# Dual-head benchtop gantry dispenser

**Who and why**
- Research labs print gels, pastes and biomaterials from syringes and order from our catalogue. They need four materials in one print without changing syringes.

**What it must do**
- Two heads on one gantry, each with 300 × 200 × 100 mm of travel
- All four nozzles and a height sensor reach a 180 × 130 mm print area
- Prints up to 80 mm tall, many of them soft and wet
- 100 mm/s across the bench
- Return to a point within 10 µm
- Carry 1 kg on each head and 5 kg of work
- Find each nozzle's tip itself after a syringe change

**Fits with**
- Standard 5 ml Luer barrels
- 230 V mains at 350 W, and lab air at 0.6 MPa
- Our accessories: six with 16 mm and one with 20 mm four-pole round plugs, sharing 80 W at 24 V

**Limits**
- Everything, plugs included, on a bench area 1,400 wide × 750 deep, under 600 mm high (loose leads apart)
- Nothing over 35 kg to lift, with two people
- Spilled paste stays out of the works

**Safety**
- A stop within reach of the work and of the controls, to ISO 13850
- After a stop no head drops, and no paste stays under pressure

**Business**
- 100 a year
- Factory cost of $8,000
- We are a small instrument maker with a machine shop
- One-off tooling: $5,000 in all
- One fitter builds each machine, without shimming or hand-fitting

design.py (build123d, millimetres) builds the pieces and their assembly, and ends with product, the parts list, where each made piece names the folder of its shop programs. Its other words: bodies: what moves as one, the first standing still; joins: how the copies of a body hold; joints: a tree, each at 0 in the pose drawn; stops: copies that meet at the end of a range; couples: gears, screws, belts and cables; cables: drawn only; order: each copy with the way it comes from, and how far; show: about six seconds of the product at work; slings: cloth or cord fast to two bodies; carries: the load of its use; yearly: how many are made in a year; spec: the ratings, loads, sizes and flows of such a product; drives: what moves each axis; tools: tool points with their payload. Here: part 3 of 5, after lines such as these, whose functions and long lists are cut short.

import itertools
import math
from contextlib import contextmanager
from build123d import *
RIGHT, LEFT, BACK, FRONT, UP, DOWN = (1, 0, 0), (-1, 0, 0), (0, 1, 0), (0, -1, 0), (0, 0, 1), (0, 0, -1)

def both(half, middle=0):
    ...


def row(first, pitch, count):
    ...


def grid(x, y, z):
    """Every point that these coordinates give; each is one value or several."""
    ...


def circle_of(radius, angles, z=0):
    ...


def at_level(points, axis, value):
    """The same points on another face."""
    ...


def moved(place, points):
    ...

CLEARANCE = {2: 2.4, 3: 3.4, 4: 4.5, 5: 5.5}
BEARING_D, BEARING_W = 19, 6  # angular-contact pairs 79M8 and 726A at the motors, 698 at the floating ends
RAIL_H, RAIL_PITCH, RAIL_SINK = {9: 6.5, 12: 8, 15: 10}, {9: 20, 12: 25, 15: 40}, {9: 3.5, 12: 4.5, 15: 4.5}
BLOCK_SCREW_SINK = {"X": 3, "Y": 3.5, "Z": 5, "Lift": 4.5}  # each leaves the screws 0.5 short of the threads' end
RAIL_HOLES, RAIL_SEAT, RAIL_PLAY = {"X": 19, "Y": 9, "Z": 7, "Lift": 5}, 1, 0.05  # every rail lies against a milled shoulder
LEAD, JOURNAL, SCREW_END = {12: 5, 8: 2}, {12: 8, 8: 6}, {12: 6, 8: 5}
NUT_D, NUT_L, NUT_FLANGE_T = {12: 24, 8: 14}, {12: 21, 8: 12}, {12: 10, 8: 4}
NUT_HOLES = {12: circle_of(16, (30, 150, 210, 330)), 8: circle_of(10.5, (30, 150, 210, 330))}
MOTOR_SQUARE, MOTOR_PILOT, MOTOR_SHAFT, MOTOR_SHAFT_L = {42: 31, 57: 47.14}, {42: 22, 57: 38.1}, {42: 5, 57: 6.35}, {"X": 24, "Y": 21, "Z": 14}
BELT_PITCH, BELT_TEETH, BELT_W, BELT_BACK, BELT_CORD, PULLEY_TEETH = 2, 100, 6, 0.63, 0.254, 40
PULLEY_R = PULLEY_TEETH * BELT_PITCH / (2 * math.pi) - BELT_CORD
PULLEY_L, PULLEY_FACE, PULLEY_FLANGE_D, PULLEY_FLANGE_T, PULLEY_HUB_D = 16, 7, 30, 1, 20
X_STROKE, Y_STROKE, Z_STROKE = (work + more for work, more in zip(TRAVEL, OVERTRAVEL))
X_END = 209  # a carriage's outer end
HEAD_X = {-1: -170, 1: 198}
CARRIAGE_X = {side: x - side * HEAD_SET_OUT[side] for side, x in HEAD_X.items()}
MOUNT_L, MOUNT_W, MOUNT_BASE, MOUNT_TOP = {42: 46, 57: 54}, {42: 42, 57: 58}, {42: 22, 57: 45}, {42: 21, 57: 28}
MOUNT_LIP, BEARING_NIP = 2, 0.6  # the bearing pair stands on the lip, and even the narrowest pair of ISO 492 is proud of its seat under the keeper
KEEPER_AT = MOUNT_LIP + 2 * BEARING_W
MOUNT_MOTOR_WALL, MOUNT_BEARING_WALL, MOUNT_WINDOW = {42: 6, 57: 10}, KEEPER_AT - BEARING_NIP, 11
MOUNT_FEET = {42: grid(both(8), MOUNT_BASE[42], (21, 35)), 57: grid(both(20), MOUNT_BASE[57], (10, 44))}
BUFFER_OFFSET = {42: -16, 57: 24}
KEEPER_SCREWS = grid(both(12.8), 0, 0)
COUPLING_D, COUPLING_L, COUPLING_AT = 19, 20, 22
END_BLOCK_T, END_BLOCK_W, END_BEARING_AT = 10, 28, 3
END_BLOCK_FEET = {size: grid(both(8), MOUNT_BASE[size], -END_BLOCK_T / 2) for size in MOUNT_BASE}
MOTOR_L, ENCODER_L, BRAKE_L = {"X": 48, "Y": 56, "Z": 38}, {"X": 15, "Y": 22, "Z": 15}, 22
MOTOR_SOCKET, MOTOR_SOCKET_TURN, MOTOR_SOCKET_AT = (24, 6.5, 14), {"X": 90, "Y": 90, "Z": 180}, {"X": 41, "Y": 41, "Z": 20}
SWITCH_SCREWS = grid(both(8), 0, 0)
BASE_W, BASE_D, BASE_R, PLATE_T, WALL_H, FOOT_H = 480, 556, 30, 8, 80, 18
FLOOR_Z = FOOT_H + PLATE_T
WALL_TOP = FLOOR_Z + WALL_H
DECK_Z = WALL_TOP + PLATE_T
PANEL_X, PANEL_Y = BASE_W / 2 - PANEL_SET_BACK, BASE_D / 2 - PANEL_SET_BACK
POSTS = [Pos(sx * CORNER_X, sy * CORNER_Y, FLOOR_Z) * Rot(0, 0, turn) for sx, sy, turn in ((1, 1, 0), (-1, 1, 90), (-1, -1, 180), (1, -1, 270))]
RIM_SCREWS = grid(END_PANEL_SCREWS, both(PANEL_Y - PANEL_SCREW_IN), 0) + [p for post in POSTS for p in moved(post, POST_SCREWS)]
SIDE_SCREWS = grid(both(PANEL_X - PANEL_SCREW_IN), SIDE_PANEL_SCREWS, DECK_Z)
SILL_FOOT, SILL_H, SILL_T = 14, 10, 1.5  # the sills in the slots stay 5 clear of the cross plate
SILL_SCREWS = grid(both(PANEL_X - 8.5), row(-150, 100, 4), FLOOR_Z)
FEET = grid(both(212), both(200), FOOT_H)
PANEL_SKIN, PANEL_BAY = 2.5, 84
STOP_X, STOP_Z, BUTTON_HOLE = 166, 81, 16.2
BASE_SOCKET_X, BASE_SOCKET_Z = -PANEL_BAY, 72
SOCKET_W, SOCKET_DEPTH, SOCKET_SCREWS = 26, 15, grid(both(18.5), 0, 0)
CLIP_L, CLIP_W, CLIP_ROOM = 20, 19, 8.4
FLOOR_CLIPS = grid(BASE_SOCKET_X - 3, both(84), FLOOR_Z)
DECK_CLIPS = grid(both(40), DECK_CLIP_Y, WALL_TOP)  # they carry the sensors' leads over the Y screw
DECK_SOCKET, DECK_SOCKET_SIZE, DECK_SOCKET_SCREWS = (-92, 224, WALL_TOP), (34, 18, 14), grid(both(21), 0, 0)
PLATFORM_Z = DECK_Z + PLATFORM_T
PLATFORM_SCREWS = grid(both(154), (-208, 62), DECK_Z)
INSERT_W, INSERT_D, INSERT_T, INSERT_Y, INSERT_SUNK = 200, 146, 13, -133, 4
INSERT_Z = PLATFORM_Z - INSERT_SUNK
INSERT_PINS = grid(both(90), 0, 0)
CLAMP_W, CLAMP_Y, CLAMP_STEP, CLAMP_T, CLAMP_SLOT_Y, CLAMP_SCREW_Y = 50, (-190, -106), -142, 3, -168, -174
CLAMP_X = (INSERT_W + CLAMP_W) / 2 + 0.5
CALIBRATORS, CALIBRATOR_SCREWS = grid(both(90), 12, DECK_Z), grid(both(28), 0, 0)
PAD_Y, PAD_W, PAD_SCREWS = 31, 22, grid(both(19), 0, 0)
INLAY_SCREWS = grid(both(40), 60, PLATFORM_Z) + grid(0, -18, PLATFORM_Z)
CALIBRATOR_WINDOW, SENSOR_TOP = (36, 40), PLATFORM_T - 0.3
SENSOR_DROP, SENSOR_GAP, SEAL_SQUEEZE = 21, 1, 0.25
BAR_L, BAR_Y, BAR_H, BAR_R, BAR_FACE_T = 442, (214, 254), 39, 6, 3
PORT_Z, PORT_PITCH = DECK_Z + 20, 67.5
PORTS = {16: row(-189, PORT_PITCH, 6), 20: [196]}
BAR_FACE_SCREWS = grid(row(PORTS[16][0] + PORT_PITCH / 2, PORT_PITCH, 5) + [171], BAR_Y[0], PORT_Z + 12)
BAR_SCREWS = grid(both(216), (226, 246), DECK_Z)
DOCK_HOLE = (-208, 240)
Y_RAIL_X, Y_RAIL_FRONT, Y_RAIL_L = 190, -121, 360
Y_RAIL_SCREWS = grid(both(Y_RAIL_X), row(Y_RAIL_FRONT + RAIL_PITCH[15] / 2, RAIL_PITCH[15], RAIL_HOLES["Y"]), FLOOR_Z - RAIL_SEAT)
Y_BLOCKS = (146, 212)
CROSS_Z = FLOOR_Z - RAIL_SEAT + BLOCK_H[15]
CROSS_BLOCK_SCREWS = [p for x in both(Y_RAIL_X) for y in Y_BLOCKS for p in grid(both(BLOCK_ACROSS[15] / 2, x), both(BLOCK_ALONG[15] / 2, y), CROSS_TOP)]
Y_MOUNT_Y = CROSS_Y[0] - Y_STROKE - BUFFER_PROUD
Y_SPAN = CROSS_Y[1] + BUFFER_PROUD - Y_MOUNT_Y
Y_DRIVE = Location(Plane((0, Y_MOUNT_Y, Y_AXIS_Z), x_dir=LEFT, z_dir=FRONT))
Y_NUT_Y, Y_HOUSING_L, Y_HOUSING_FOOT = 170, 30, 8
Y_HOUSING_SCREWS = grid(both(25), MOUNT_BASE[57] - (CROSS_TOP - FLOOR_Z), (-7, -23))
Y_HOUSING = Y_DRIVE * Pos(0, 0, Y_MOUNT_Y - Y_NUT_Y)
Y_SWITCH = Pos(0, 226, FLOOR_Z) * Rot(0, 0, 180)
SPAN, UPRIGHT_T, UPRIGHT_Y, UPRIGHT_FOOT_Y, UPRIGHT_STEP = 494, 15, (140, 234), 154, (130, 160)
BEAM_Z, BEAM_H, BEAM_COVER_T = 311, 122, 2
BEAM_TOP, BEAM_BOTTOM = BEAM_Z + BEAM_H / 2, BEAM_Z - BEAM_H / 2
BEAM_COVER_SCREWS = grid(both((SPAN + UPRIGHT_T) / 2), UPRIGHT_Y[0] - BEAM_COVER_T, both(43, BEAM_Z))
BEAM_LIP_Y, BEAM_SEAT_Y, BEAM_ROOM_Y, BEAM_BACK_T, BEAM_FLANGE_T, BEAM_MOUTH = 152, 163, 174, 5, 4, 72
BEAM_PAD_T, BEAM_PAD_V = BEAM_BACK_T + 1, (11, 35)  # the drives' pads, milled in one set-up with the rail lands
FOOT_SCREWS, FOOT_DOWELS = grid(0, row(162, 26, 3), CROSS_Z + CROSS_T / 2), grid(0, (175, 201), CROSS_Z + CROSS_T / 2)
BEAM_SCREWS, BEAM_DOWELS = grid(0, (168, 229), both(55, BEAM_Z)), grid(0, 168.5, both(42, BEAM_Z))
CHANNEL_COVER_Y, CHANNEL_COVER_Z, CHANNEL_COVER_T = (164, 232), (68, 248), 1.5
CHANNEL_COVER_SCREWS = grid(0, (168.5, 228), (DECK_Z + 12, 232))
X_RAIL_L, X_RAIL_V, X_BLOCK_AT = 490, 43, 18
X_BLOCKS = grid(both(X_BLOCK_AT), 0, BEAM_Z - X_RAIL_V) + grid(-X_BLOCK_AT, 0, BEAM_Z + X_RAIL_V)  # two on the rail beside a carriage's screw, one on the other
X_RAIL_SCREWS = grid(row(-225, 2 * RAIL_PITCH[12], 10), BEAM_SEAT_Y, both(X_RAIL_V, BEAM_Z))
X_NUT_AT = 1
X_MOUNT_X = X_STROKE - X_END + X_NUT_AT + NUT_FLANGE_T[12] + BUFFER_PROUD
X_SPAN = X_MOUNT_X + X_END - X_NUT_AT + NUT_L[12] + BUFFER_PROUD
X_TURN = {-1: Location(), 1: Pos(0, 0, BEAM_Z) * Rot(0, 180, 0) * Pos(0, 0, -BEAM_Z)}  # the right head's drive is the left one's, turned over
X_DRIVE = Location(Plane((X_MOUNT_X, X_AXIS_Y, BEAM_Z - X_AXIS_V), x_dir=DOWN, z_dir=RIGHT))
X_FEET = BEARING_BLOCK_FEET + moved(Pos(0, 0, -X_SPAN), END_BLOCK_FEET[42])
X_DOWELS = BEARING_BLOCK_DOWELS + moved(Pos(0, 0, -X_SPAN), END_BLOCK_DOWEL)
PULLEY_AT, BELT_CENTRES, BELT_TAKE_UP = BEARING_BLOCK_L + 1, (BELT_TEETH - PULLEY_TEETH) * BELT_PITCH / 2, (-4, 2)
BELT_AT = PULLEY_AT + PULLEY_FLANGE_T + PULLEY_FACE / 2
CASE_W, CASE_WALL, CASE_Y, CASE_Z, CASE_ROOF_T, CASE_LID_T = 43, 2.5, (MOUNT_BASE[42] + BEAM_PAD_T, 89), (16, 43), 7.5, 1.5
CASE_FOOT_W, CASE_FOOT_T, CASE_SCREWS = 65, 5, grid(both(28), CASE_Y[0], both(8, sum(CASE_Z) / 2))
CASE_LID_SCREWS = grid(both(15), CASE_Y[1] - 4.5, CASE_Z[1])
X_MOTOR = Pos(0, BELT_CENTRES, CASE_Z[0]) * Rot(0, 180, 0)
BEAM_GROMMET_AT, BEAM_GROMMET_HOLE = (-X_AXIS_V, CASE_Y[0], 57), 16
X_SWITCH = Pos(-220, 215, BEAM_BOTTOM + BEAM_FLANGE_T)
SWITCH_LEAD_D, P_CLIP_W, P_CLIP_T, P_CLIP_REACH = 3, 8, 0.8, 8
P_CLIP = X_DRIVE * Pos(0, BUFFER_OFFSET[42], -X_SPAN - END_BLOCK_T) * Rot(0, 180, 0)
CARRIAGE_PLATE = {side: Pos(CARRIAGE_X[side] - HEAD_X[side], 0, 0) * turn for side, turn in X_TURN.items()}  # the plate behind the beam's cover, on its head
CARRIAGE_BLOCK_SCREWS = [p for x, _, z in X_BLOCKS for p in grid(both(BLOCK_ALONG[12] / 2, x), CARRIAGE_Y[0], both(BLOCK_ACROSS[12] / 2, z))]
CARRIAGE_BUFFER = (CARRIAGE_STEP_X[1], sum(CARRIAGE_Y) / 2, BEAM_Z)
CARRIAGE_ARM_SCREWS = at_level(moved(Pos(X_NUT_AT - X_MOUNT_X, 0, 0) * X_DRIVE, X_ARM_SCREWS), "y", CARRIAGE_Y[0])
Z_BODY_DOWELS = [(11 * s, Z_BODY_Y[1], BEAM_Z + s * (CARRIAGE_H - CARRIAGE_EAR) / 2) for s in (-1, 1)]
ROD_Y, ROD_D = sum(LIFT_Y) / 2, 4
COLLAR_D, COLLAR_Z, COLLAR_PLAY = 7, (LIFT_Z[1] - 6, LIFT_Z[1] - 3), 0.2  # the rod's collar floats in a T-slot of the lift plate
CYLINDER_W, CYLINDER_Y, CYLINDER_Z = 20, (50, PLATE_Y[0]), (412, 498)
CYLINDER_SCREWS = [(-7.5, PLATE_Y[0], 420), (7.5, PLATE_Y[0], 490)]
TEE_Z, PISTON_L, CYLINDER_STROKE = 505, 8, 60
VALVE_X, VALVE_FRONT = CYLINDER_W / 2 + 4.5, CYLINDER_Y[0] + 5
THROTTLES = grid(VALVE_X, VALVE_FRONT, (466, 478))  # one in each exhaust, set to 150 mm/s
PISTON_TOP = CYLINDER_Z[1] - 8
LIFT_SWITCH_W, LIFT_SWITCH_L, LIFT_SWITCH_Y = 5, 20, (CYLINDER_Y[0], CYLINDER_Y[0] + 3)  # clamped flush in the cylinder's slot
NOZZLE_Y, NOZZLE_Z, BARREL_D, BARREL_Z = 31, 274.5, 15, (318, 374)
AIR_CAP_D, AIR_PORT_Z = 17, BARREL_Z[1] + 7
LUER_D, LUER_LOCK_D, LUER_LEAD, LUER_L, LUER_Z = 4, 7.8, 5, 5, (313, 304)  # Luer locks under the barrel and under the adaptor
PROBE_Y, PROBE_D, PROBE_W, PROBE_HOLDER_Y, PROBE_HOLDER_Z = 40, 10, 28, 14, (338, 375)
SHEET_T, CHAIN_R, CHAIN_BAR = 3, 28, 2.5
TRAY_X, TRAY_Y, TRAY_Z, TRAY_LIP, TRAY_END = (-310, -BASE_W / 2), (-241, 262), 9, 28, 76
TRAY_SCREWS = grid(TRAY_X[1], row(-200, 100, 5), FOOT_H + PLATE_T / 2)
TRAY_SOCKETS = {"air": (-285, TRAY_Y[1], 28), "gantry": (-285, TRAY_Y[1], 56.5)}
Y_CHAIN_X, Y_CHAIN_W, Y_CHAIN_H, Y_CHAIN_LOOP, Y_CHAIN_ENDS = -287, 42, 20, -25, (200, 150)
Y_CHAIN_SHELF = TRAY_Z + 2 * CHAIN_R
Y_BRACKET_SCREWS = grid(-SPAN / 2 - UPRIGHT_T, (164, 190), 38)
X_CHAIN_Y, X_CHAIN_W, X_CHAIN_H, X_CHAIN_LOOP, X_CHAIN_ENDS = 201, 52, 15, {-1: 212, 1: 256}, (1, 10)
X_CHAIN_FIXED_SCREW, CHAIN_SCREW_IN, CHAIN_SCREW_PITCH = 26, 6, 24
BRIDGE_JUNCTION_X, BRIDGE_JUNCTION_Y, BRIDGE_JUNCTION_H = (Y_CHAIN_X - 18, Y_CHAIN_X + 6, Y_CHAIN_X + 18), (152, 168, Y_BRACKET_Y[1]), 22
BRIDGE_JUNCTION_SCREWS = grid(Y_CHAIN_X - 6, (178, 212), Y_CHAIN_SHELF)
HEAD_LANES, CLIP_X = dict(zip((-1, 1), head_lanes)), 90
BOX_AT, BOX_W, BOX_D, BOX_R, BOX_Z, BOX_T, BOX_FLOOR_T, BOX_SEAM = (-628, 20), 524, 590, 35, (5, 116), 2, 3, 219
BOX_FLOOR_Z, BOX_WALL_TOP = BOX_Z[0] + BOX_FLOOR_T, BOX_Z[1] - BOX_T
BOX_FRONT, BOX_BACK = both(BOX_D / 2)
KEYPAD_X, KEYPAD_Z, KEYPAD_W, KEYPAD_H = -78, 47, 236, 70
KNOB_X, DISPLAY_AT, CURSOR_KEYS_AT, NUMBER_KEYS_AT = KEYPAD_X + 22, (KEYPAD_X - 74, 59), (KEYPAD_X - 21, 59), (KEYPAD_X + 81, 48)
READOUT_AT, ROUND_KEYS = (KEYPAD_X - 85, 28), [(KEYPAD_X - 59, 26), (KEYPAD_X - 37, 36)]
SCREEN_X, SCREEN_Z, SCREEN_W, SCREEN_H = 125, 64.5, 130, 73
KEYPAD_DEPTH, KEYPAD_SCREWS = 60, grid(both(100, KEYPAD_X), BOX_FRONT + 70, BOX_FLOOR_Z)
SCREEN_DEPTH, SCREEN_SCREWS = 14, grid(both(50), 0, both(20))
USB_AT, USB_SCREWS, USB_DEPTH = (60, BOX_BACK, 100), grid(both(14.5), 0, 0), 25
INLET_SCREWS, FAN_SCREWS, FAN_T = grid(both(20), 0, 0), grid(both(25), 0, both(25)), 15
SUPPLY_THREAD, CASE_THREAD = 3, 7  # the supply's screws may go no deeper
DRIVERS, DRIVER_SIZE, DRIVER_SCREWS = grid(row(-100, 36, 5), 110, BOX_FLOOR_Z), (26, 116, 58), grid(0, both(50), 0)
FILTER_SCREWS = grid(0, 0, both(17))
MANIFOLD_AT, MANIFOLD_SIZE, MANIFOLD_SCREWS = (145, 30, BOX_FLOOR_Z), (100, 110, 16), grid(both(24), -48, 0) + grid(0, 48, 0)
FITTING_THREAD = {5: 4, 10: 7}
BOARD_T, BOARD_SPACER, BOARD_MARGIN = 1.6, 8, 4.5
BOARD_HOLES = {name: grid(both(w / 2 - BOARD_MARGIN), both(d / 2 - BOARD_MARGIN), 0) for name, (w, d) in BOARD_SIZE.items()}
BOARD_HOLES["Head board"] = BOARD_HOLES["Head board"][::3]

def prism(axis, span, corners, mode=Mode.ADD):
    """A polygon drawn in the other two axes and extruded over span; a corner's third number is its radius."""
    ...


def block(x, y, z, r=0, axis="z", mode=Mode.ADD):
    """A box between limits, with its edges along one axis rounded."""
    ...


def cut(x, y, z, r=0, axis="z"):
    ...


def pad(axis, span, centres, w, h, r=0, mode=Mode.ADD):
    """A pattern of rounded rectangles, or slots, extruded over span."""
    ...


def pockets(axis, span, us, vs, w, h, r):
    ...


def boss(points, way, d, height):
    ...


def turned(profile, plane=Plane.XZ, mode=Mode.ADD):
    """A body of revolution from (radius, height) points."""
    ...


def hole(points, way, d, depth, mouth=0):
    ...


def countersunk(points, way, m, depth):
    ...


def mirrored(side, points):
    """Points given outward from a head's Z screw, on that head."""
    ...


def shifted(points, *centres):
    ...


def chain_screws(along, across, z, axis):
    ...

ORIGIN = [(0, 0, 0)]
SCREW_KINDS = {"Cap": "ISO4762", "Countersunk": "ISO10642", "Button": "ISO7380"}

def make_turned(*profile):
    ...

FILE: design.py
def make_pulley(bore):
    """Two flanges, then the clamp hub."""
    flange, hub, (low, high) = PULLEY_FLANGE_D / 2, PULLEY_HUB_D / 2, (PULLEY_FLANGE_T, PULLEY_FLANGE_T + PULLEY_FACE)
    return make_turned((bore / 2, 0), (flange, 0), (flange, low), (PULLEY_R, low), (PULLEY_R, high), (flange, high), (flange, high + low),
                       (hub, high + low), (hub, PULLEY_L), (bore / 2, PULLEY_L))


def make_belt():
    with BuildPart() as part:
        for r, mode in ((PULLEY_R + BELT_BACK, Mode.ADD), (PULLEY_R, Mode.SUBTRACT)):
            pad("z", both(BELT_W / 2), [(0, BELT_CENTRES / 2)], 2 * r, 2 * r + BELT_CENTRES, r, mode)
    return part.part


def motor_outline(size, span):
    half, corner = size / 2, size / 2 - (4 if size == 42 else 10)
    side = [(corner, -half), (half, -corner), (half, corner), (corner, half)] if size == 42 else \
        [(corner, -half), (corner, -corner), (half, -corner), (half, corner), (corner, corner), (corner, half)]
    prism("z", span, side + mirrored(-1, side[::-1]))


def motor_holes(size):
    return grid(both(MOTOR_SQUARE[size] / 2), both(MOTOR_SQUARE[size] / 2), 0)


def make_motor(size, axis):
    length = MOTOR_L[axis]
    with BuildPart() as part:
        motor_outline(size, (0, length))
        if size == 57:
            block(both(size / 2), both(size / 2), (0, 5), 4)
        with Locations(Rot(0, 0, MOTOR_SOCKET_TURN[axis]) * Pos(0, -size / 2, MOTOR_SOCKET_AT[axis])):  # one keyed socket for motor, encoder and brake
            Box(*MOTOR_SOCKET, align=(Align.CENTER, Align.MAX, Align.CENTER))
        boss(ORIGIN, DOWN, MOTOR_PILOT[size], 1.8)
        hole(motor_holes(size), DOWN, 3 if size == 42 else 5, 5)
        hole([(0, 0, -1.8)], DOWN, MOTOR_SHAFT[size] + 0.06, 10)
        hole([(0, 0, length)], UP, size / 2 + 0.2, length - 7.95)
    return part.part


def make_rotor(size, axis):
    shaft, tip, length = MOTOR_SHAFT[size] / 2, -MOTOR_SHAFT_L[axis], MOTOR_L[axis]
    return make_turned((0, tip), (shaft, tip), (shaft, 8), (size / 4, 8), (size / 4, length - 0.05), (0, length - 0.05))


def make_motor_end(size, length):
    """A brake or an encoder, in the motor's outline."""
    with BuildPart() as part:
        motor_outline(size, (0, length))
    return part.part


def make_case(size, screws, m, depth=CASE_THREAD):
    """A cased unit that stands on z = 0, with tapped holes in its underside."""
    with BuildPart() as part:
        block(both(size[0] / 2), both(size[1] / 2), (0, size[2]), 1)
        hole(screws, DOWN, m, depth)
    return part.part


def make_driver():
    w, d, h = DRIVER_SIZE
    with BuildPart() as part:
        add(make_case(DRIVER_SIZE, DRIVER_SCREWS, 4))
        pockets("x", (w / 2 - 6, w / 2), row(-48, 8, 13), [h / 2 + 4], 4, h - 14, 0)  # cooling ribs
    return part.part


def make_chain(width, height, lower, upper, pitch, fixed_screw, shelf_inside):
    """The loop's centre is at the origin, and the two runs reach toward -x."""
    outer, inner = CHAIN_R + height / 2, CHAIN_R - height / 2
    shelf = inner + CHAIN_BAR / 2 if shelf_inside else outer - CHAIN_BAR / 2
    stations = [Pos(-x, 0, -CHAIN_R) * Rot(0, 180, 0) for x in row(pitch / 2, pitch, int((fixed_screw - 8) / pitch))]
    stations += [Rot(0, a, 0) * Pos(0, 0, CHAIN_R) for a in row(22.5, 45, 4)]
    stations += [Pos(-x, 0, CHAIN_R) for x in row(pitch / 2, pitch, int((upper - 16) / pitch))]
    with BuildPart() as part:
        for side in (-1, 1):
            prism("y", (side * width / 2, side * (width / 2 - 3)), [(-lower, -outer), (outer, -outer, outer - 0.1), (outer, outer, outer - 0.1), (-upper, outer),
                                                                    (-upper, inner), (inner, inner, inner - 0.1), (inner, -inner, inner - 0.1), (-lower, -inner)])
        with Locations(*stations):
            with Locations((0, 0, (height - CHAIN_BAR) / 2 - 0.3), (0, 0, (CHAIN_BAR - height) / 2)):
                Box(pitch / 2.5, width - 2, CHAIN_BAR - 0.4)
            with Locations((pitch / 2.5, 0, -height / 2)):
                Box(2, width, height * 0.7, mode=Mode.SUBTRACT)
        block(both(CHAIN_SCREW_IN, -fixed_screw), both(width / 2), (-outer, CHAIN_BAR - outer))
        block((-upper, 2 * CHAIN_SCREW_IN - upper), both(width / 2), both(CHAIN_BAR / 2, shelf))
        countersunk(chain_screws(-fixed_screw, 0, CHAIN_BAR - outer, "x"), UP, 3, CHAIN_BAR)
        moving = chain_screws(CHAIN_SCREW_IN - upper, 0, shelf + CHAIN_BAR / 2, "x")
        countersunk(moving, UP, 3, CHAIN_BAR) if shelf_inside else hole(moving, UP, CLEARANCE[3], CHAIN_BAR)
    return part.part


def make_y_chain():
    lower, upper = (end - Y_CHAIN_LOOP for end in Y_CHAIN_ENDS)
    return make_chain(Y_CHAIN_W, Y_CHAIN_H, lower, upper, 25, lower - CHAIN_SCREW_IN, True)


def x_chain_upper(side):
    return X_CHAIN_LOOP[side] - abs(HEAD_X[side]) - X_CHAIN_ENDS[1]


def make_x_chain(side):
    return make_chain(X_CHAIN_W, X_CHAIN_H, X_CHAIN_LOOP[side] - X_CHAIN_ENDS[0], x_chain_upper(side), 20, X_CHAIN_LOOP[side] - X_CHAIN_FIXED_SCREW, False)


def make_cylinder():
    low, top = CYLINDER_Z
    with BuildPart() as part:
        block(both(CYLINDER_W / 2), CYLINDER_Y, CYLINDER_Z, 1)
        block(both(7), both(4, ROD_Y + 2), (top, TEE_Z + 4), 2, "x")  # supply tee
        hole([(0, ROD_Y, low)], DOWN, ROD_D + 0.06, 14)
        hole([(0, ROD_Y, PISTON_TOP)], UP, 10.06, CYLINDER_STROKE + PISTON_L)
        cut(both(LIFT_SWITCH_W / 2), LIFT_SWITCH_Y, CYLINDER_Z)
        hole(CYLINDER_SCREWS, BACK, CLEARANCE[3], CYLINDER_Y[1] - CYLINDER_Y[0])
    return part.part


def make_piston_rod():
    with BuildPart() as part:
        boss([(0, 0, COLLAR_Z[0])], UP, ROD_D, PISTON_TOP - COLLAR_Z[0])
        boss([(0, 0, PISTON_TOP)], DOWN, 10, PISTON_L)
    return part.part

def make_lift_valve():
    with BuildPart() as part:
        block(both(4.5, VALVE_X), (VALVE_FRONT, CYLINDER_Y[1] - 1), (432, 484), 1)
        hole(THROTTLES, FRONT, 5, FITTING_THREAD[5] + 1)
    return part.part


def make_throttle():
    tip = -FITTING_THREAD[5]
    return make_turned((1, tip), (2.5, tip), (2.5, 0), (3.5, 0), (3.5, 6), (2, 6), (2, 8), (0, 8), (0, 4), (1, 4))


def make_lift_switch():
    with BuildPart() as part:
        block(both(LIFT_SWITCH_W / 2), LIFT_SWITCH_Y, both(LIFT_SWITCH_L / 2))
    return part.part


def luer_outlet(z):
    """The cone inside its threaded collar, from the bore outward."""
    return [(1, z - LUER_L - 2), (LUER_D / 2, z - LUER_L - 2), (LUER_D / 2, z), (LUER_LOCK_D / 2, z), (LUER_LOCK_D / 2, z - LUER_L), (4.7, z - LUER_L)]


def luer_hub(z):
    """From the hub's foot to the bottom of its socket."""
    return [(LUER_LOCK_D / 2, z - LUER_L), (LUER_LOCK_D / 2, z), (LUER_D / 2, z), (LUER_D / 2, z - LUER_L - 2)]


def make_barrel():
    (low, top), r = BARREL_Z, BARREL_D / 2
    with BuildPart() as part:
        turned(luer_outlet(LUER_Z[0]) + [(4.7, LUER_Z[0]), (r, low), (r, top), (r - 1.2, top), (r - 1.2, low + 0.5), (1, low - 3)])
        block(both(14), both(9.5), (top - 2, top), 6)
        hole([(0, 0, top)], UP, BARREL_D - 2.4, 2)
    return part.part


def make_syringe_piston():
    r = BARREL_D / 2 - 1.2 + 0.02  # the wiper lip presses on the bore
    return make_turned((0, 348), (r, 352), (r, 360), (r - 1, 360), (r - 1, 354), (0, 354))


def make_air_cap():
    """A quarter turn hooks it under the barrel's flange."""
    top = BARREL_Z[1]
    with BuildPart() as part:
        hook = [(16.5, top + 2, 1), (16.5, top - 3.5), (11, top - 3.5), (11, top - 2), (15, top - 2), (15, top)]
        prism("y", both(4), hook + mirrored(-1, hook[::-1]))
        boss([(0, 0, top)], UP, AIR_CAP_D, 11)
        boss([(0, 0, top)], DOWN, BARREL_D - 2.4, 8)
        hole([(0, 0, top - 8)], DOWN, 2.5, 16.5)
        hole([(AIR_CAP_D / 2, 0, AIR_PORT_Z)], RIGHT, 2, AIR_CAP_D / 2)
    return part.part


def make_luer_adaptor():
    top = LUER_Z[0]
    return make_turned(*luer_outlet(LUER_Z[1]), (4.7, top - LUER_L), *luer_hub(top), (1, top - LUER_L - 2))


def make_nozzle():
    top = LUER_Z[1]
    return make_turned((0.2, NOZZLE_Z), (0.45, NOZZLE_Z), (2.5, top - 12), *luer_hub(top), (LUER_D / 2, top - 12))


def make_probe():
    return make_turned((0, NOZZLE_Z), (1.5, NOZZLE_Z + 1), (1.5, 283), (PROBE_D / 2, 288), (PROBE_D / 2, 378), (0, 378))


def make_calibrator():
    """Its frame stands in the platform's window; the two beams cross 1.5 under its rim."""
    w, d = CALIBRATOR_WINDOW
    with BuildPart() as part:
        block(both(24), both(26), (-SENSOR_DROP, 0), 3)
        block(both(32), both(6), (-4, 0), 2)
        block(both(w / 2 - SENSOR_GAP), both(d / 2 - SENSOR_GAP), (0, SENSOR_TOP), 3)
        cut(both(11), both(13), (4 - SENSOR_DROP, SENSOR_TOP), 2)
        hole(CALIBRATOR_SCREWS, UP, CLEARANCE[3], 4)
    return part.part


def make_height_pad():
    with BuildPart() as part:
        block(both(12), both(12), (-SENSOR_DROP, 0), 2)
        block(both(23), both(6), (-4, 0), 2)
        block(both(PAD_W / 2 - SENSOR_GAP), both(PAD_W / 2 - SENSOR_GAP), (0, SENSOR_TOP), 3)
        hole(PAD_SCREWS, UP, CLEARANCE[3], 4)
    return part.part


def make_sensor_seal(w, d, h):
    """A sleeve round a sensor, squeezed in the platform's window."""
    with BuildPart() as part:
        block(both(w / 2 + SEAL_SQUEEZE), both(d / 2 + SEAL_SQUEEZE), (0, h), 3.5 + SEAL_SQUEEZE)
        cut(both(w / 2 - SENSOR_GAP), both(d / 2 - SENSOR_GAP), (0, h), 3)
    return part.part


def make_dock_socket(m):
    r = m / 2
    return make_turned((r - 1, -14), (r, -14), (r, 0), (r + 3, 0), (r + 3, 1.5), (r + 1.5, 1.5), (r + 1.5, 8), (r - 1, 8))


def make_dock_insert(m):
    with BuildPart() as part:
        boss([(0, 0, 7)], DOWN, m - 2, 26)
        hole(circle_of(m / 5, (45, 135, 225, 315), 7), UP, 1.5, 6)
    return part.part


def make_stop_switch():
    return make_turned((0, -34), (7.8, -34), (7.8, -12), (8, -12), (8, 0), (11.5, 0), (11.5, 8), (0, 8))


def make_stop_button():
    return make_turned((0, 8), (13, 8), (15, 10), (15, 16), (13.5, 18), (8, 19), (0, 19.3))


def make_start_switch():
    return make_turned((0, -28), (7.8, -28), (7.8, -12), (8, -12), (8, 0), (9.5, 0), (9.5, 2), (0, 2))


def make_start_button():
    return make_turned((0, 2), (7.5, 2), (7.5, 4), (6.5, 5), (0, 5))


def make_air_inlet():
    return make_turned((2, -20), (7, -20), (7, -10), (8, -10), (8, 0), (10, 0), (10, 4), (6.5, 4), (6.5, 14), (3, 14), (3, 0), (2, 0))


def make_air_filter():
    """It hangs outside the rear wall, y = 0, with its stem in the air inlet: bowl and drain below, knob above, gauge behind."""
    middle = 31
    with BuildPart() as part:
        block(both(15), both(15, middle), both(12), 2)
        block(both(8), (15, 18), both(22))
        pad("y", (0, 15), [(x, z) for x, _, z in FILTER_SCREWS], 12, 10, 1)
        boss([(0, 2, 0)], BACK, 6, 14)
        for start, way, d, length in (((0, middle, -12), DOWN, 25, 30), ((0, middle, -42), DOWN, 7, 8), ((0, middle, 12), UP, 22, 22),
                                      ((0, middle + 15, 0), BACK, 22, 8), ((15, middle, 0), RIGHT, 12, 15)):
            boss([start], way, d, length)
        hole([(30, middle, 0)], RIGHT, 6, 14)  # the shop's air tube
        hole(FILTER_SCREWS, FRONT, 4, CASE_THREAD)
    return part.part


def make_usb_socket():
    with BuildPart() as part:
        block(both(19), both(6), (-8, 0), 3)
        block(both(9), both(8), (-USB_DEPTH, 0), 2)
        block(both(6.5), both(6), (0, BOX_T), 1)
        cut(both(4.2), both(3.9), (-7, BOX_T))
        hole(USB_SCREWS, UP, 3, CASE_THREAD)
    return part.part


def make_fitting(m):
    r, tip = m / 2, -FITTING_THREAD[m]
    return make_turned((r - 1.3, tip), (r, tip), (r, 0), (r + 1.5, 0), (r + 1.5, 12), (r - 1.3, 12))


def make_connector(h):
    """z = 0 lies against the inside of its panel."""
    with BuildPart() as part:
        block(both(22), both(h / 2 + 3), (-4, 0), 2)
        block(both(20), both(h / 2 + 3), (-SOCKET_DEPTH, -4), 2)
        block(both(SOCKET_W / 2), both(h / 2), (0, 12), 3.5)
        hole(SOCKET_SCREWS, UP, 3, 7)
    return part.part


def make_connector_plug(h):
    with BuildPart() as part:
        block(both(15), both(h / 2 + 2), (4, 40), 4)
        boss([(0, 0, 40)], UP, min(h + 2, 24), 10)  # cable gland
        cut(both(SOCKET_W / 2), both(h / 2), (4, 12), 3.5)
    return part.part


def make_mains_inlet():
    with BuildPart() as part:
        block(both(24), both(28), (-5, 0), 3)
        block(both(14), both(24), (-40, BOX_T + 1), 2)
        cut(both(11), (2, 20), (-12, BOX_T + 1), 3)
        hole(INLET_SCREWS, UP, 3, 5)
    return part.part


def make_fan():
    with BuildPart() as part:
        block(both(30), both(30), (-FAN_T, 0), 4)
        hole(ORIGIN, UP, 57, FAN_T)
        boss([(0, 0, -2)], DOWN, 26, 12)
        with Locations((0, 0, -8)), PolarLocations(20.5, 7):
            Box(17, 13, 1, rotation=(40, 0, 0))
        hole([(x, z, 0) for x, _, z in FAN_SCREWS], UP, 3.6, FAN_T)
    return part.part


def make_keypad_panel():
    with BuildPart() as part:
        block(both(KEYPAD_W / 2, KEYPAD_X), (BOX_FRONT, BOX_FRONT + KEYPAD_DEPTH), both(KEYPAD_H / 2, KEYPAD_Z), 1, "y")
        block(both(KEYPAD_W / 2 - 10, KEYPAD_X), (BOX_FRONT + 10, BOX_FRONT + KEYPAD_DEPTH), (BOX_FLOOR_Z, KEYPAD_Z - KEYPAD_H / 2))
        block(both(KEYPAD_W / 2 - 10, KEYPAD_X), (BOX_FRONT + 10, BOX_FRONT + KEYPAD_DEPTH + 16), (BOX_FLOOR_Z, BOX_FLOOR_Z + 3))
        cut(both(KEYPAD_W / 2 - 5, KEYPAD_X), (BOX_FRONT, BOX_FRONT + 1), both(KEYPAD_H / 2 - 4, KEYPAD_Z), 2, "y")
        boss([(KNOB_X, BOX_FRONT + 1, KEYPAD_Z)], FRONT, 42, 2)
        boss([(KNOB_X, BOX_FRONT + 1, KEYPAD_Z)], FRONT, 32, 7)
        boss([(x, BOX_FRONT + 1, z) for x, z in ROUND_KEYS], FRONT, 11, 2.5)
        hole(KEYPAD_SCREWS, DOWN, CLEARANCE[3], 3)
    return part.part


def make_keypad_display(centre, w, h):
    with BuildPart() as part:
        pad("y", (BOX_FRONT, BOX_FRONT + 1), [centre], w, h, 1)
    return part.part


def make_keys(centre, columns, rows, pitch):
    """A moulded mat of keys."""
    with BuildPart() as part:
        pad("y", (BOX_FRONT + 0.6, BOX_FRONT + 1), [centre], columns * pitch - 2, rows * pitch - 2, 1)
        keys = itertools.product(row(centre[0] - (columns - 1) * pitch / 2, pitch, columns), row(centre[1] - (rows - 1) * pitch / 2, pitch, rows))
        pad("y", (BOX_FRONT - 1.5, BOX_FRONT + 0.6), list(keys), pitch - 3.5, pitch - 3.5, 1)
    return part.part


def make_touchscreen():
    with BuildPart() as part:
        block(both(SCREEN_W / 2), (0, 3), both(SCREEN_H / 2), 1, "y")
        block(both(SCREEN_W / 2 + 6), (BOX_T + 0.3, SCREEN_DEPTH), both(SCREEN_H / 2 + 5), 2, "y")
        hole(at_level(SCREEN_SCREWS, "y", SCREEN_DEPTH), BACK, 3, 6)
    return part.part


def make_air_unit(size, lugs, screws):
    """A regulator or valve that is screwed onto the manifold by its two lugs."""
    with BuildPart() as part:
        block(both(size[0] / 2), both(size[1] / 2), (0, size[2]), 1)
        block(both(lugs[0] / 2), both(lugs[1] / 2), (0, 3), 1)
        hole(screws, DOWN, CLEARANCE[3], 3)
        hole(ORIGIN, DOWN, 2.8, 5)
    return part.part


def make_transmitter():
    return make_turned((1, -4), (2.5, -4), (2.5, 0), (6.5, 0), (6.5, 28), (0, 28), (0, 4), (1, 4))


# ---- Where each copy goes, on which body, and in which order

PLACES, BODIES, JOINS, STEPS, FASTENERS = {}, {"base": []}, [], [[]], {}
JOINTS, COUPLES, DRIVES, STOPS, SLINGS, TOOLS = [], [], [], [], [], []


class Bench:
    """Places copies in one frame on one body, and notes each step of the assembly."""

    def __init__(self, body, frame=Location()):
        self.body, self.frame = body, frame

    def at(self, place=Location(), body=None):
        return Bench(body or self.body, self.frame * place)

    def point(self, p):
        return [round(c, 3) for c in (self.frame * Pos(p)).position]

    def way(self, way):
        return [round(c, 6) for c in (self.frame * Pos(way)).position - self.frame.position]

    def copy(self, piece, place=Location()):
        PLACES.setdefault(piece, []).append(self.frame * place)
        name = f"{piece}-{len(PLACES[piece])}"
        BODIES.setdefault(self.body, []).append(name)
        return name

    def step(self, names, way, travel=80):
        """way: where the copies come from, or a list of straight moves from their place outward."""
        coming = {"path": [self.way(move) for move in way]} if isinstance(way, list) else {"from": self.way(way), "travel": travel}
        STEPS[-1].append({"put": list(names), **(coming if STEPS[-1] else {})})

    def put(self, piece, way, place=Location(), travel=80):
        name = self.copy(piece, place)
        self.step([name], way, travel)
        return name

    def each(self, piece, points, way, travel=30, facing=None):
        """Copies whose z axis points along the way that they come from, unless they face another."""
        names = [self.copy(piece, Location(Plane(p, z_dir=facing or way))) for p in points]
        self.step(names, way, travel)
        return names

    def screws(self, kind, m, length, points, way, lift=0, travel=None):
        """lift: how far the heads bear above the points given. On the bridge, the heads and the drives, screws go in with thread locker."""
        piece = f"{kind} screw M{m}x{length}"
        FASTENERS[piece] = {"bought": f"{SCREW_KINDS[kind]} M{m}x{length}", "finish": "stainless steel"}
        return self.each(piece, shifted(points, tuple(lift * c for c in way)), way, travel or length + 12)

    @contextmanager
    def aside(self, name, way, travel=120):
        STEPS.append([])
        yield
        steps = STEPS.pop()
        STEPS[-1].append({"group": name, "steps": steps})
        self.step([f"@{name}"], way, travel)


def join(kind, names, *others):
    JOINS.extend([name, other, kind] for name in ([names] if isinstance(names, str) else names) for other in others)


def facing(point, way):
    return Location(Plane(point, x_dir=RIGHT, z_dir=way))


def fit_guide(rail, width, fixed, moving, screws, blocks, end):
    """A rail, its screws and its blocks; fixed's frame has z along the rail and -y toward the blocks."""
    fixed.put(f"{rail} rail", FRONT)
    fixed.screws("Cap", 3, 10 if width == 15 else 8, grid(0, 0, screws), FRONT, RAIL_H[width] - RAIL_SINK[width])
    for body, z in zip(moving, blocks):
        fixed.at(body=body).put(f"{rail} block", (0, 0, end), Pos(0, 0, z), abs(z - screws[-1 if end > 0 else 0]) + 50)


def fit_bearing(still, turning, name, z, way):
    still.step([still.copy(f"{name} outer ring", Pos(0, 0, z)), turning.copy(f"{name} inner ring", Pos(0, 0, z))], way, 60)


def fit_motor(joint, still, turning):
    """Both benches have their origin on the motor's face. Returns the rotor."""
    axis = joint[0].upper()
    back = Pos(0, 0, MOTOR_L[axis])
    motor, rotor = still.copy(f"{axis} motor"), turning.copy(f"{axis} rotor")
    rear = [still.copy("Z brake", back), still.copy("Z encoder", back * Pos(0, 0, BRAKE_L))] if axis == "Z" else [still.copy(f"{axis} encoder", back)]
    still.step([motor, rotor, *rear], UP)
    if axis == "Y":
        still.screws("Cap", 4, 12, motor_holes(57), UP, 5)
    else:
        still.screws("Cap", 3, 10, motor_holes(42), DOWN, MOUNT_MOTOR_WALL[42], MOUNT_L[42] + 15)
    # Thrust is the motor's running torque, and at the peak its holding torque, through a drive of 90% efficiency.
    # Both are for full current, which the stops must bear; the drivers' setting leaves 64% of them.
    rated, peak, speed = {"X": (220, 560, 100), "Y": (500, 1350, 100), "Z": (400, 1100, 20)}[axis]
    DRIVES.append({"joint": joint, "by": [motor, rotor], "rated": rated, "peak": peak, "speed": speed, "brake": axis == "Z"})
    return rotor


def fit_belt_drive(joint, frame, screw_pulley):
    """An X motor on the beam's back, and the belt to its screw."""
    still, turning = BRIDGE.at(frame), BRIDGE.at(frame, f"{joint} rotor")
    with still.aside(f"{joint} motor", BACK):
        still.put("X belt case", BACK)
        rotor = fit_motor(joint, still.at(X_MOTOR), turning.at(X_MOTOR))
        pulley = turning.put("X motor pulley", UP, Pos(0, BELT_CENTRES, PULLEY_AT))
    join("clamp", pulley, rotor)
    still.screws("Button", 3, 10, CASE_SCREWS, BACK, CASE_FOOT_T)
    belt = still.copy("X belt", Pos(0, 0, BELT_AT))  # it is threaded through the window onto both pulleys, and tensioned to 20 N a span
    STEPS[-1].append({"put": [belt], "in_place": "threaded"})
    still.put("X belt cover", UP)
    still.screws("Button", 3, 6, CASE_LID_SCREWS, UP, CASE_LID_T)
    JOINTS.append({"name": turning.body, "type": "hinge", "on": still.body, "moves": turning.body, "at": still.at(X_MOTOR).point((0, 0, 0)), "axis": still.way(UP)})
    COUPLES.append({"follows": turning.body, "drive": f"{joint} screw", "between": [pulley, screw_pulley], "belt": belt})


def fit_drive(joint, fixed, moving, frame, nut_at, housing):
    """Builds a ball screw drive: housing is the piece that holds the nut, and its place. Returns the copies that end the stroke, and an X screw's pulley."""
    axis = joint[0].upper()
    size, d = (57 if axis == "Y" else 42), (8 if axis == "Z" else 12)
    still, turning, carried = (Bench(body, frame) for body in (fixed, f"{joint} screw", moving))
    nut_place = Pos(0, 0, nut_at) * Rot(0, 0, 90 * (axis == "X"))
    screw, nut = turning.copy(f"{axis} ball screw"), carried.copy(f"Ball nut {d}", nut_place)
    still.step([screw, nut], UP)
    ends = {"nut": nut, "housing": Bench(moving).copy(*housing)}
    still.step([ends["housing"]], DOWN, 380)
    carried.at(nut_place).screws(*(("Button", 4, 16) if d == 12 else ("Button", 3, 10)), NUT_HOLES[d], UP, NUT_FLANGE_T[d])
    if d == 12:
        far = still.at(Pos(0, 0, -(Y_SPAN if axis == "Y" else X_SPAN)))
        with far.aside(f"{joint} end block", DOWN):
            far.put(f"{axis} end block", DOWN)
            ends["far"], = far.each("Buffer", [(0, BUFFER_OFFSET[size], 0)], UP)
        journal = far.at(body=turning.body)
        fit_bearing(far, journal, "Bearing 8", -END_BEARING_AT - BEARING_W, DOWN)
        join("snap", journal.each("Circlip", [(0, 0, -END_BEARING_AT - BEARING_W)], DOWN), screw)
    with still.aside(f"{joint} bearings", UP, 60):
        still.put("X bearing block" if axis == "X" else f"Motor mount {size}", UP)
        # A matched pair, face to face: its rings are ground so that it has its preload when keeper and lock nut have clamped them solid.
        for z in row(MOUNT_LIP, BEARING_W, 2):
            fit_bearing(still, turning, "Thrust bearing 8" if d == 12 else "Bearing 6", z, UP)
        still.put("Bearing keeper", FRONT, Pos(0, 0, KEEPER_AT))
        still.screws("Countersunk", 3, 20, KEEPER_SCREWS, DOWN)
        if d == 12:
            ends["near"], = still.each("Buffer", [(0, BUFFER_OFFSET[size], 0)], DOWN)
    turning.put(f"Lock nut M{JOURNAL[d]}", UP, Pos(0, 0, KEEPER_AT))
    if axis == "X":
        ends["pulley"] = turning.put("X screw pulley", UP, Pos(0, 0, PULLEY_AT))
        join("clamp", ends["pulley"], screw)
    else:
        coupling, face = turning.put(f"{axis} coupling", UP, Pos(0, 0, COUPLING_AT)), Pos(0, 0, MOUNT_L[size])
        join("clamp", coupling, screw, fit_motor(joint, still.at(face), turning.at(face)))
    toward_motor = sum(still.way(UP))
    JOINTS.append({"name": f"{joint} screw", "type": "hinge", "on": fixed, "moves": turning.body, "at": still.point((0, 0, 0)), "axis": still.way(UP)})
    COUPLES.append({"follows": f"{joint} screw", "drive": joint, "ratio": -toward_motor * 360 / LEAD[d], "between": [screw, nut], "unit": True})
    return ends


def slide(name, on, moves, at, axis, ends, **more):
    """ends: for each end of the range, its value and the two copies that meet there."""
    JOINTS.insert(0, {"name": name, "type": "slide", "on": on, "moves": moves, "at": list(at), "axis": list(axis), "range": sorted(e[0] for e in ends), **more})
    STOPS.extend({"joint": name, "at": value, "between": pair} for value, *pair in ends)


def fit_button(bench, kind, place, wall):
    panel = bench.at(place)
    panel.step([panel.copy(f"{kind} switch"), panel.copy(f"{kind} button")], UP)
    panel.each("Panel nut M16", [(0, 0, -wall)], DOWN, 40)


def fit_connector(bench, lead, centre, wall):
    panel, piece = bench.at(facing(centre, BACK) * Pos(0, 0, -wall)), {"base": "Connector", "gantry": "Gantry connector", "air": "Tube coupler"}[lead]
    panel.put(piece, DOWN, travel=14)
    panel.screws("Button", 3, 8, SOCKET_SCREWS, UP, wall)
    panel.put(f"{piece} plug", UP)


def fit_earth_nuts(bench, point, way, count):
    """One nut for each wire's lug, on bare metal."""
    for level in row(0, 3.7, count):
        for piece, lift in (("Toothed washer", level), ("Earth nut", level + 0.5)):
            bench.each(piece, shifted([point], tuple(lift * c for c in way)), way)


def fit_board(bench, name):
    bench.each("Spacer 8", BOARD_HOLES[name], UP)
    bench.put(name, UP, Pos(0, 0, BOARD_SPACER))
    bench.screws("Button", 3, 6, BOARD_HOLES[name], UP, BOARD_SPACER + BOARD_T)


BASE, BRIDGE, BOX = Bench("base"), Bench("bridge"), Bench("base", Pos(*BOX_AT, 0))
MANIFOLD = BOX.at(Pos(MANIFOLD_AT))
SIDE_NAME, SIDE_NUMBER = {-1: "Left", 1: "Right"}, {-1: 1, 1: 2}
CARRIAGES = {side: Bench(f"carriage {n}", Pos(HEAD_X[side], 0, 0)) for side, n in SIDE_NUMBER.items()}
HEADS = {side: Bench(f"head {n}", Pos(HEAD_X[side], 0, 0)) for side, n in SIDE_NUMBER.items()}


def build_base():
    floor = BASE.put("Floor plate", UP)
    BASE.each("Foot", FEET, DOWN, facing=UP)
    BASE.step([BASE.copy("Slot sill", Rot(0, 0, turn)) for turn in (0, 180)], UP)
    BASE.screws("Button", 3, 6, SILL_SCREWS, UP, SILL_T)
    for p in FLOOR_CLIPS:
        join("glue", BASE.put("Cable clip", UP, Location(Plane(p, x_dir=BACK, z_dir=DOWN))), floor)
    for x in both(Y_RAIL_X):
        rail = BASE.at(facing((x, Y_RAIL_FRONT, FLOOR_Z - RAIL_SEAT), BACK))
        fit_guide("Y", 15, rail, ["bridge"] * 2, [p[1] - Y_RAIL_FRONT for p in Y_RAIL_SCREWS if p[0] == x], [y - Y_RAIL_FRONT for y in Y_BLOCKS], 1)
    BASE.put("Home switch", UP, Y_SWITCH)
    BASE.at(Y_SWITCH).screws("Countersunk", 3, 12, SWITCH_SCREWS, DOWN, PLATE_T)
    cross = BRIDGE.put("Cross plate", UP)
    BRIDGE.screws("Cap", 3, 12, CROSS_BLOCK_SCREWS, UP, -BLOCK_SCREW_SINK["Y"])
    with BASE.aside("y drive", UP):
        ends = fit_drive("y", "base", "bridge", Y_DRIVE, Y_MOUNT_Y - Y_NUT_Y, ("Y nut housing", Y_HOUSING))
    BASE.at(Y_DRIVE).screws("Countersunk", 4, 16, MOUNT_FEET[57] + shifted(END_BLOCK_FEET[57], (0, 0, -Y_SPAN)), BACK, PLATE_T)
    BRIDGE.at(Y_HOUSING).screws("Cap", 4, 18, Y_HOUSING_SCREWS, FRONT, Y_HOUSING_FOOT)
    slide("y", "base", "bridge", (0, sum(Y_BLOCKS) / 2, CROSS_Z), BACK, [(-Y_STROKE, cross, ends["near"]), (0, cross, ends["far"])])

    BASE.step([BASE.copy("Corner post", post) for post in POSTS], UP, 100)
    with BASE.aside("front panel", UP):
        BASE.put("Front panel", UP, Pos(0, -PANEL_Y, FLOOR_Z))
        fit_button(BASE, "Stop", facing((STOP_X, -PANEL_Y, STOP_Z), FRONT), PANEL_SKIN)
    with BASE.aside("rear panel", UP):
        BASE.put("Rear panel", UP, Pos(0, PANEL_Y, FLOOR_Z) * Rot(0, 0, 180))
        fit_connector(BASE, "base", (BASE_SOCKET_X, PANEL_Y, BASE_SOCKET_Z), PANEL_SKIN)
    BASE.screws("Countersunk", 3, 14, at_level(RIM_SCREWS, "z", FOOT_H), DOWN)

    with BASE.aside("deck", UP):
        top = BASE.put("Top plate", UP)
        join("press", [BASE.put("Cable bush", DOWN, Pos(*DOCK_HOLE, WALL_TOP))], top)
        join("glue", [BASE.put("Cable clip", DOWN, Pos(p)) for p in DECK_CLIPS], top)
        BASE.put("Deck socket", DOWN, Pos(DECK_SOCKET))
        BASE.screws("Cap", 3, 8, shifted(DECK_SOCKET_SCREWS, DECK_SOCKET), DOWN, 3)
        BASE.step([BASE.copy("Side panel", Pos(side * PANEL_X, 0, WALL_TOP) * Rot(0, 0, 90 * side)) for side in (-1, 1)], DOWN)
        BASE.screws("Countersunk", 3, 14, SIDE_SCREWS, UP)
        platform = BASE.put("Platform", UP)  # a bead of sealant round its edge closes its joint with the deck
        BASE.screws("Cap", 4, 12, PLATFORM_SCREWS, DOWN, PLATE_T)
        for sensor, p in [("Calibrator", p) for p in CALIBRATORS] + [("Height pad", (0, PAD_Y, DECK_Z))]:
            BASE.step([BASE.copy(sensor, Pos(p)), BASE.copy(f"{sensor} seal", Pos(p))], DOWN)
        BASE.screws("Cap", 3, 8, shifted(CALIBRATOR_SCREWS, *CALIBRATORS) + shifted(PAD_SCREWS, (0, PAD_Y, DECK_Z)), DOWN, 4)
        BASE.put("Probe plate", UP, Pos(0, 0, PLATFORM_Z))
        BASE.screws("Countersunk", 3, 8, INLAY_SCREWS, UP)
        join("press", BASE.each("Dowel 6x12", shifted(INSERT_PINS, (0, INSERT_Y, DECK_Z)), UP), platform)
        with BASE.aside("dock", UP):
            BASE.put("Port plate", UP)
            for m, xs in PORTS.items():
                for place in (facing((x, BAR_Y[0], PORT_Z), FRONT) for x in xs):
                    BASE.step(parts := [BASE.copy(f"Dock socket {m}", place), BASE.copy(f"Dock insert {m}", place)], FRONT)
                    join("crimp", *parts)  # as bought: the insert is keyed in its shell
                BASE.each(f"Panel nut M{m}", grid(xs, BAR_Y[0] + BAR_FACE_T, PORT_Z), BACK)
            BASE.put("Port bar", BACK)
            BASE.screws("Countersunk", 3, 8, BAR_FACE_SCREWS, FRONT)
        BASE.screws("Cap", 4, 16, BAR_SCREWS, DOWN, PLATE_T)
    BASE.screws("Countersunk", 3, 14, at_level(RIM_SCREWS, "z", DECK_Z), UP)
    BASE.put("Insert", UP, Pos(0, INSERT_Y, INSERT_Z))
    BASE.step([BASE.copy("Side clamp", Pos(x, 0, PLATFORM_Z)) for x in both(CLAMP_X)], UP)
    BASE.screws("Button", 4, 10, grid(both(CLAMP_X), CLAMP_SCREW_Y, PLATFORM_Z), UP, CLAMP_T)
    BASE.put("Chain tray", LEFT)
    BASE.screws("Button", 4, 10, TRAY_SCREWS, LEFT, SHEET_T)
    return cross


def fit_upright(side):
    outward, inner = (side, 0, 0), BRIDGE.at(Pos(side * SPAN / 2, 0, 0))
    with inner.aside(f"{SIDE_NAME[side].lower()} upright", outward, 40):
        inner.put(f"{SIDE_NAME[side]} upright", outward)
        inner.put("Channel cover", (-side, 0, 0), Pos(side * CHANNEL_COVER_T / 2, 0, 0))
        inner.screws("Button", 3, 6, CHANNEL_COVER_SCREWS, (-side, 0, 0))
    inner.screws("Cap", 5, 20, FOOT_SCREWS, outward, UPRIGHT_T - 5.5)
    inner.screws("Cap", 4, 20, BEAM_SCREWS, outward, UPRIGHT_T - 4.5)

def build_bridge(cross):
    for side in (-1, 1):
        join("press", BRIDGE.each("Dowel 6x16", at_level(FOOT_DOWELS, "x", side * (SPAN / 2 - 8)), (side, 0, 0)), cross)
    with BRIDGE.aside("beam", UP):
        beam = BRIDGE.put("Beam", UP)
        for side, y in HEAD_LANES.items():
            join("glue", BRIDGE.put("Cable clip", (-side, 0, 0), Pos(-side * CLIP_X, y - CLIP_W / 2, BEAM_TOP - BEAM_FLANGE_T), 180), beam)
        for z in both(X_RAIL_V, BEAM_Z):
            rail = BRIDGE.at(Location(Plane((-X_RAIL_L / 2, BEAM_SEAT_Y, z), x_dir=DOWN, z_dir=RIGHT)))
            blocks = [(CARRIAGES[side].body, HEAD_X[side] + x + X_RAIL_L / 2) for side, plate in CARRIAGE_PLATE.items()
                      for x, _, level in sorted(moved(plate, X_BLOCKS)) if math.isclose(level, z)]
            fit_guide("X", 12, rail, [b[0] for b in blocks], [p[0] + X_RAIL_L / 2 for p in X_RAIL_SCREWS[::2]], [b[1] for b in blocks], 1)
        for side, turn in X_TURN.items():
            joint, carriage, frame = f"x{SIDE_NUMBER[side]}", CARRIAGES[side], turn * X_DRIVE
            nut_at = X_NUT_AT - abs(CARRIAGE_X[side]) - X_MOUNT_X
            with BRIDGE.aside(f"{joint} drive", (-side, 0, 0), SPAN + 20):
                ends = fit_drive(joint, "bridge", carriage.body, frame, nut_at, ("X nut housing", frame * Pos(0, 0, nut_at)))
            # The pads set the screw's distance from the rails, and the dowels its line; the arm's screws take up the rest.
            join("press", BRIDGE.at(frame).each("Dowel 4x12", shifted(X_DOWELS, (0, BEAM_PAD_T - 12, 0)), BACK), beam)
            BRIDGE.at(frame).screws("Button", 4, 14, X_FEET, BACK, BEAM_PAD_T)
            fit_belt_drive(joint, frame, ends["pulley"])
            join("snap", BRIDGE.at(frame).each("Beam grommet", [BEAM_GROMMET_AT], BACK), beam)
            BRIDGE.at(turn).put("Home switch", LEFT, X_SWITCH, 60)
            BRIDGE.at(turn * X_SWITCH).screws("Countersunk", 3, 8, SWITCH_SCREWS, DOWN, BEAM_FLANGE_T)
            BRIDGE.at(turn * P_CLIP).put("P-clip", UP)
            BRIDGE.at(turn * P_CLIP).screws("Button", 3, 5, ORIGIN, UP, 2 * P_CLIP_T)
            on_plate = carriage.at(CARRIAGE_PLATE[side])
            with carriage.aside(f"{joint} carriage", FRONT):
                plate = carriage.put("X carriage" if side < 0 else "Right X carriage", FRONT)
                on_plate.each("Carriage buffer", [CARRIAGE_BUFFER], RIGHT)  # it meets the other carriage's before the heads touch
            on_plate.screws("Cap", 3, 8, CARRIAGE_BLOCK_SCREWS, FRONT, -BLOCK_SCREW_SINK["X"])
            on_plate.screws("Cap", 4, 12, CARRIAGE_ARM_SCREWS, FRONT, -4.2)
            join("press", carriage.each("Dowel 4x12", shifted(Z_BODY_DOWELS, (0, 6.5, 0)), FRONT), plate)
            outer = side * X_END - CARRIAGE_X[side]
            parked = {f"x{SIDE_NUMBER[-side]}": -side * X_END - CARRIAGE_X[-side]}  # a head has its full stroke while the other is parked
            slide(joint, "bridge", carriage.body, (HEAD_X[side], BEAM_SEAT_Y, BEAM_Z), RIGHT,
                  [(outer, ends["housing"], ends["far"]), (outer - side * X_STROKE, ends["nut"], ends["near"])], after=parked)
        for side in (-1, 1):
            join("press", BRIDGE.each("Dowel 6x16", at_level(BEAM_DOWELS, "x", side * (SPAN / 2 - 8)), (side, 0, 0)), beam)
    for side in (-1, 1):
        fit_upright(side)
    BRIDGE.put("Beam cover", FRONT)
    BRIDGE.screws("Button", 3, 8, BEAM_COVER_SCREWS, FRONT)

    for lead, centre in TRAY_SOCKETS.items():
        fit_connector(BASE, lead, centre, SHEET_T)
    BRIDGE.put("Y chain bracket", LEFT)
    BRIDGE.screws("Button", 3, 10, Y_BRACKET_SCREWS, LEFT, SHEET_T)
    chain = BASE.put("Y chain", LEFT, Pos(Y_CHAIN_X, Y_CHAIN_LOOP, TRAY_Z + CHAIN_R + Y_CHAIN_H / 2) * Rot(0, 0, -90))
    for bench, end, z in zip((BASE, BRIDGE), Y_CHAIN_ENDS, (TRAY_Z, Y_CHAIN_SHELF)):
        bench.screws("Countersunk", 3, 6, chain_screws(end - CHAIN_SCREW_IN, Y_CHAIN_X, z, "y"), UP, CHAIN_BAR)
    SLINGS.append([chain, "base", "bridge"])
    BRIDGE.put("Bridge junction", UP)
    BRIDGE.screws("Cap", 3, 25, BRIDGE_JUNCTION_SCREWS, UP, BRIDGE_JUNCTION_H)
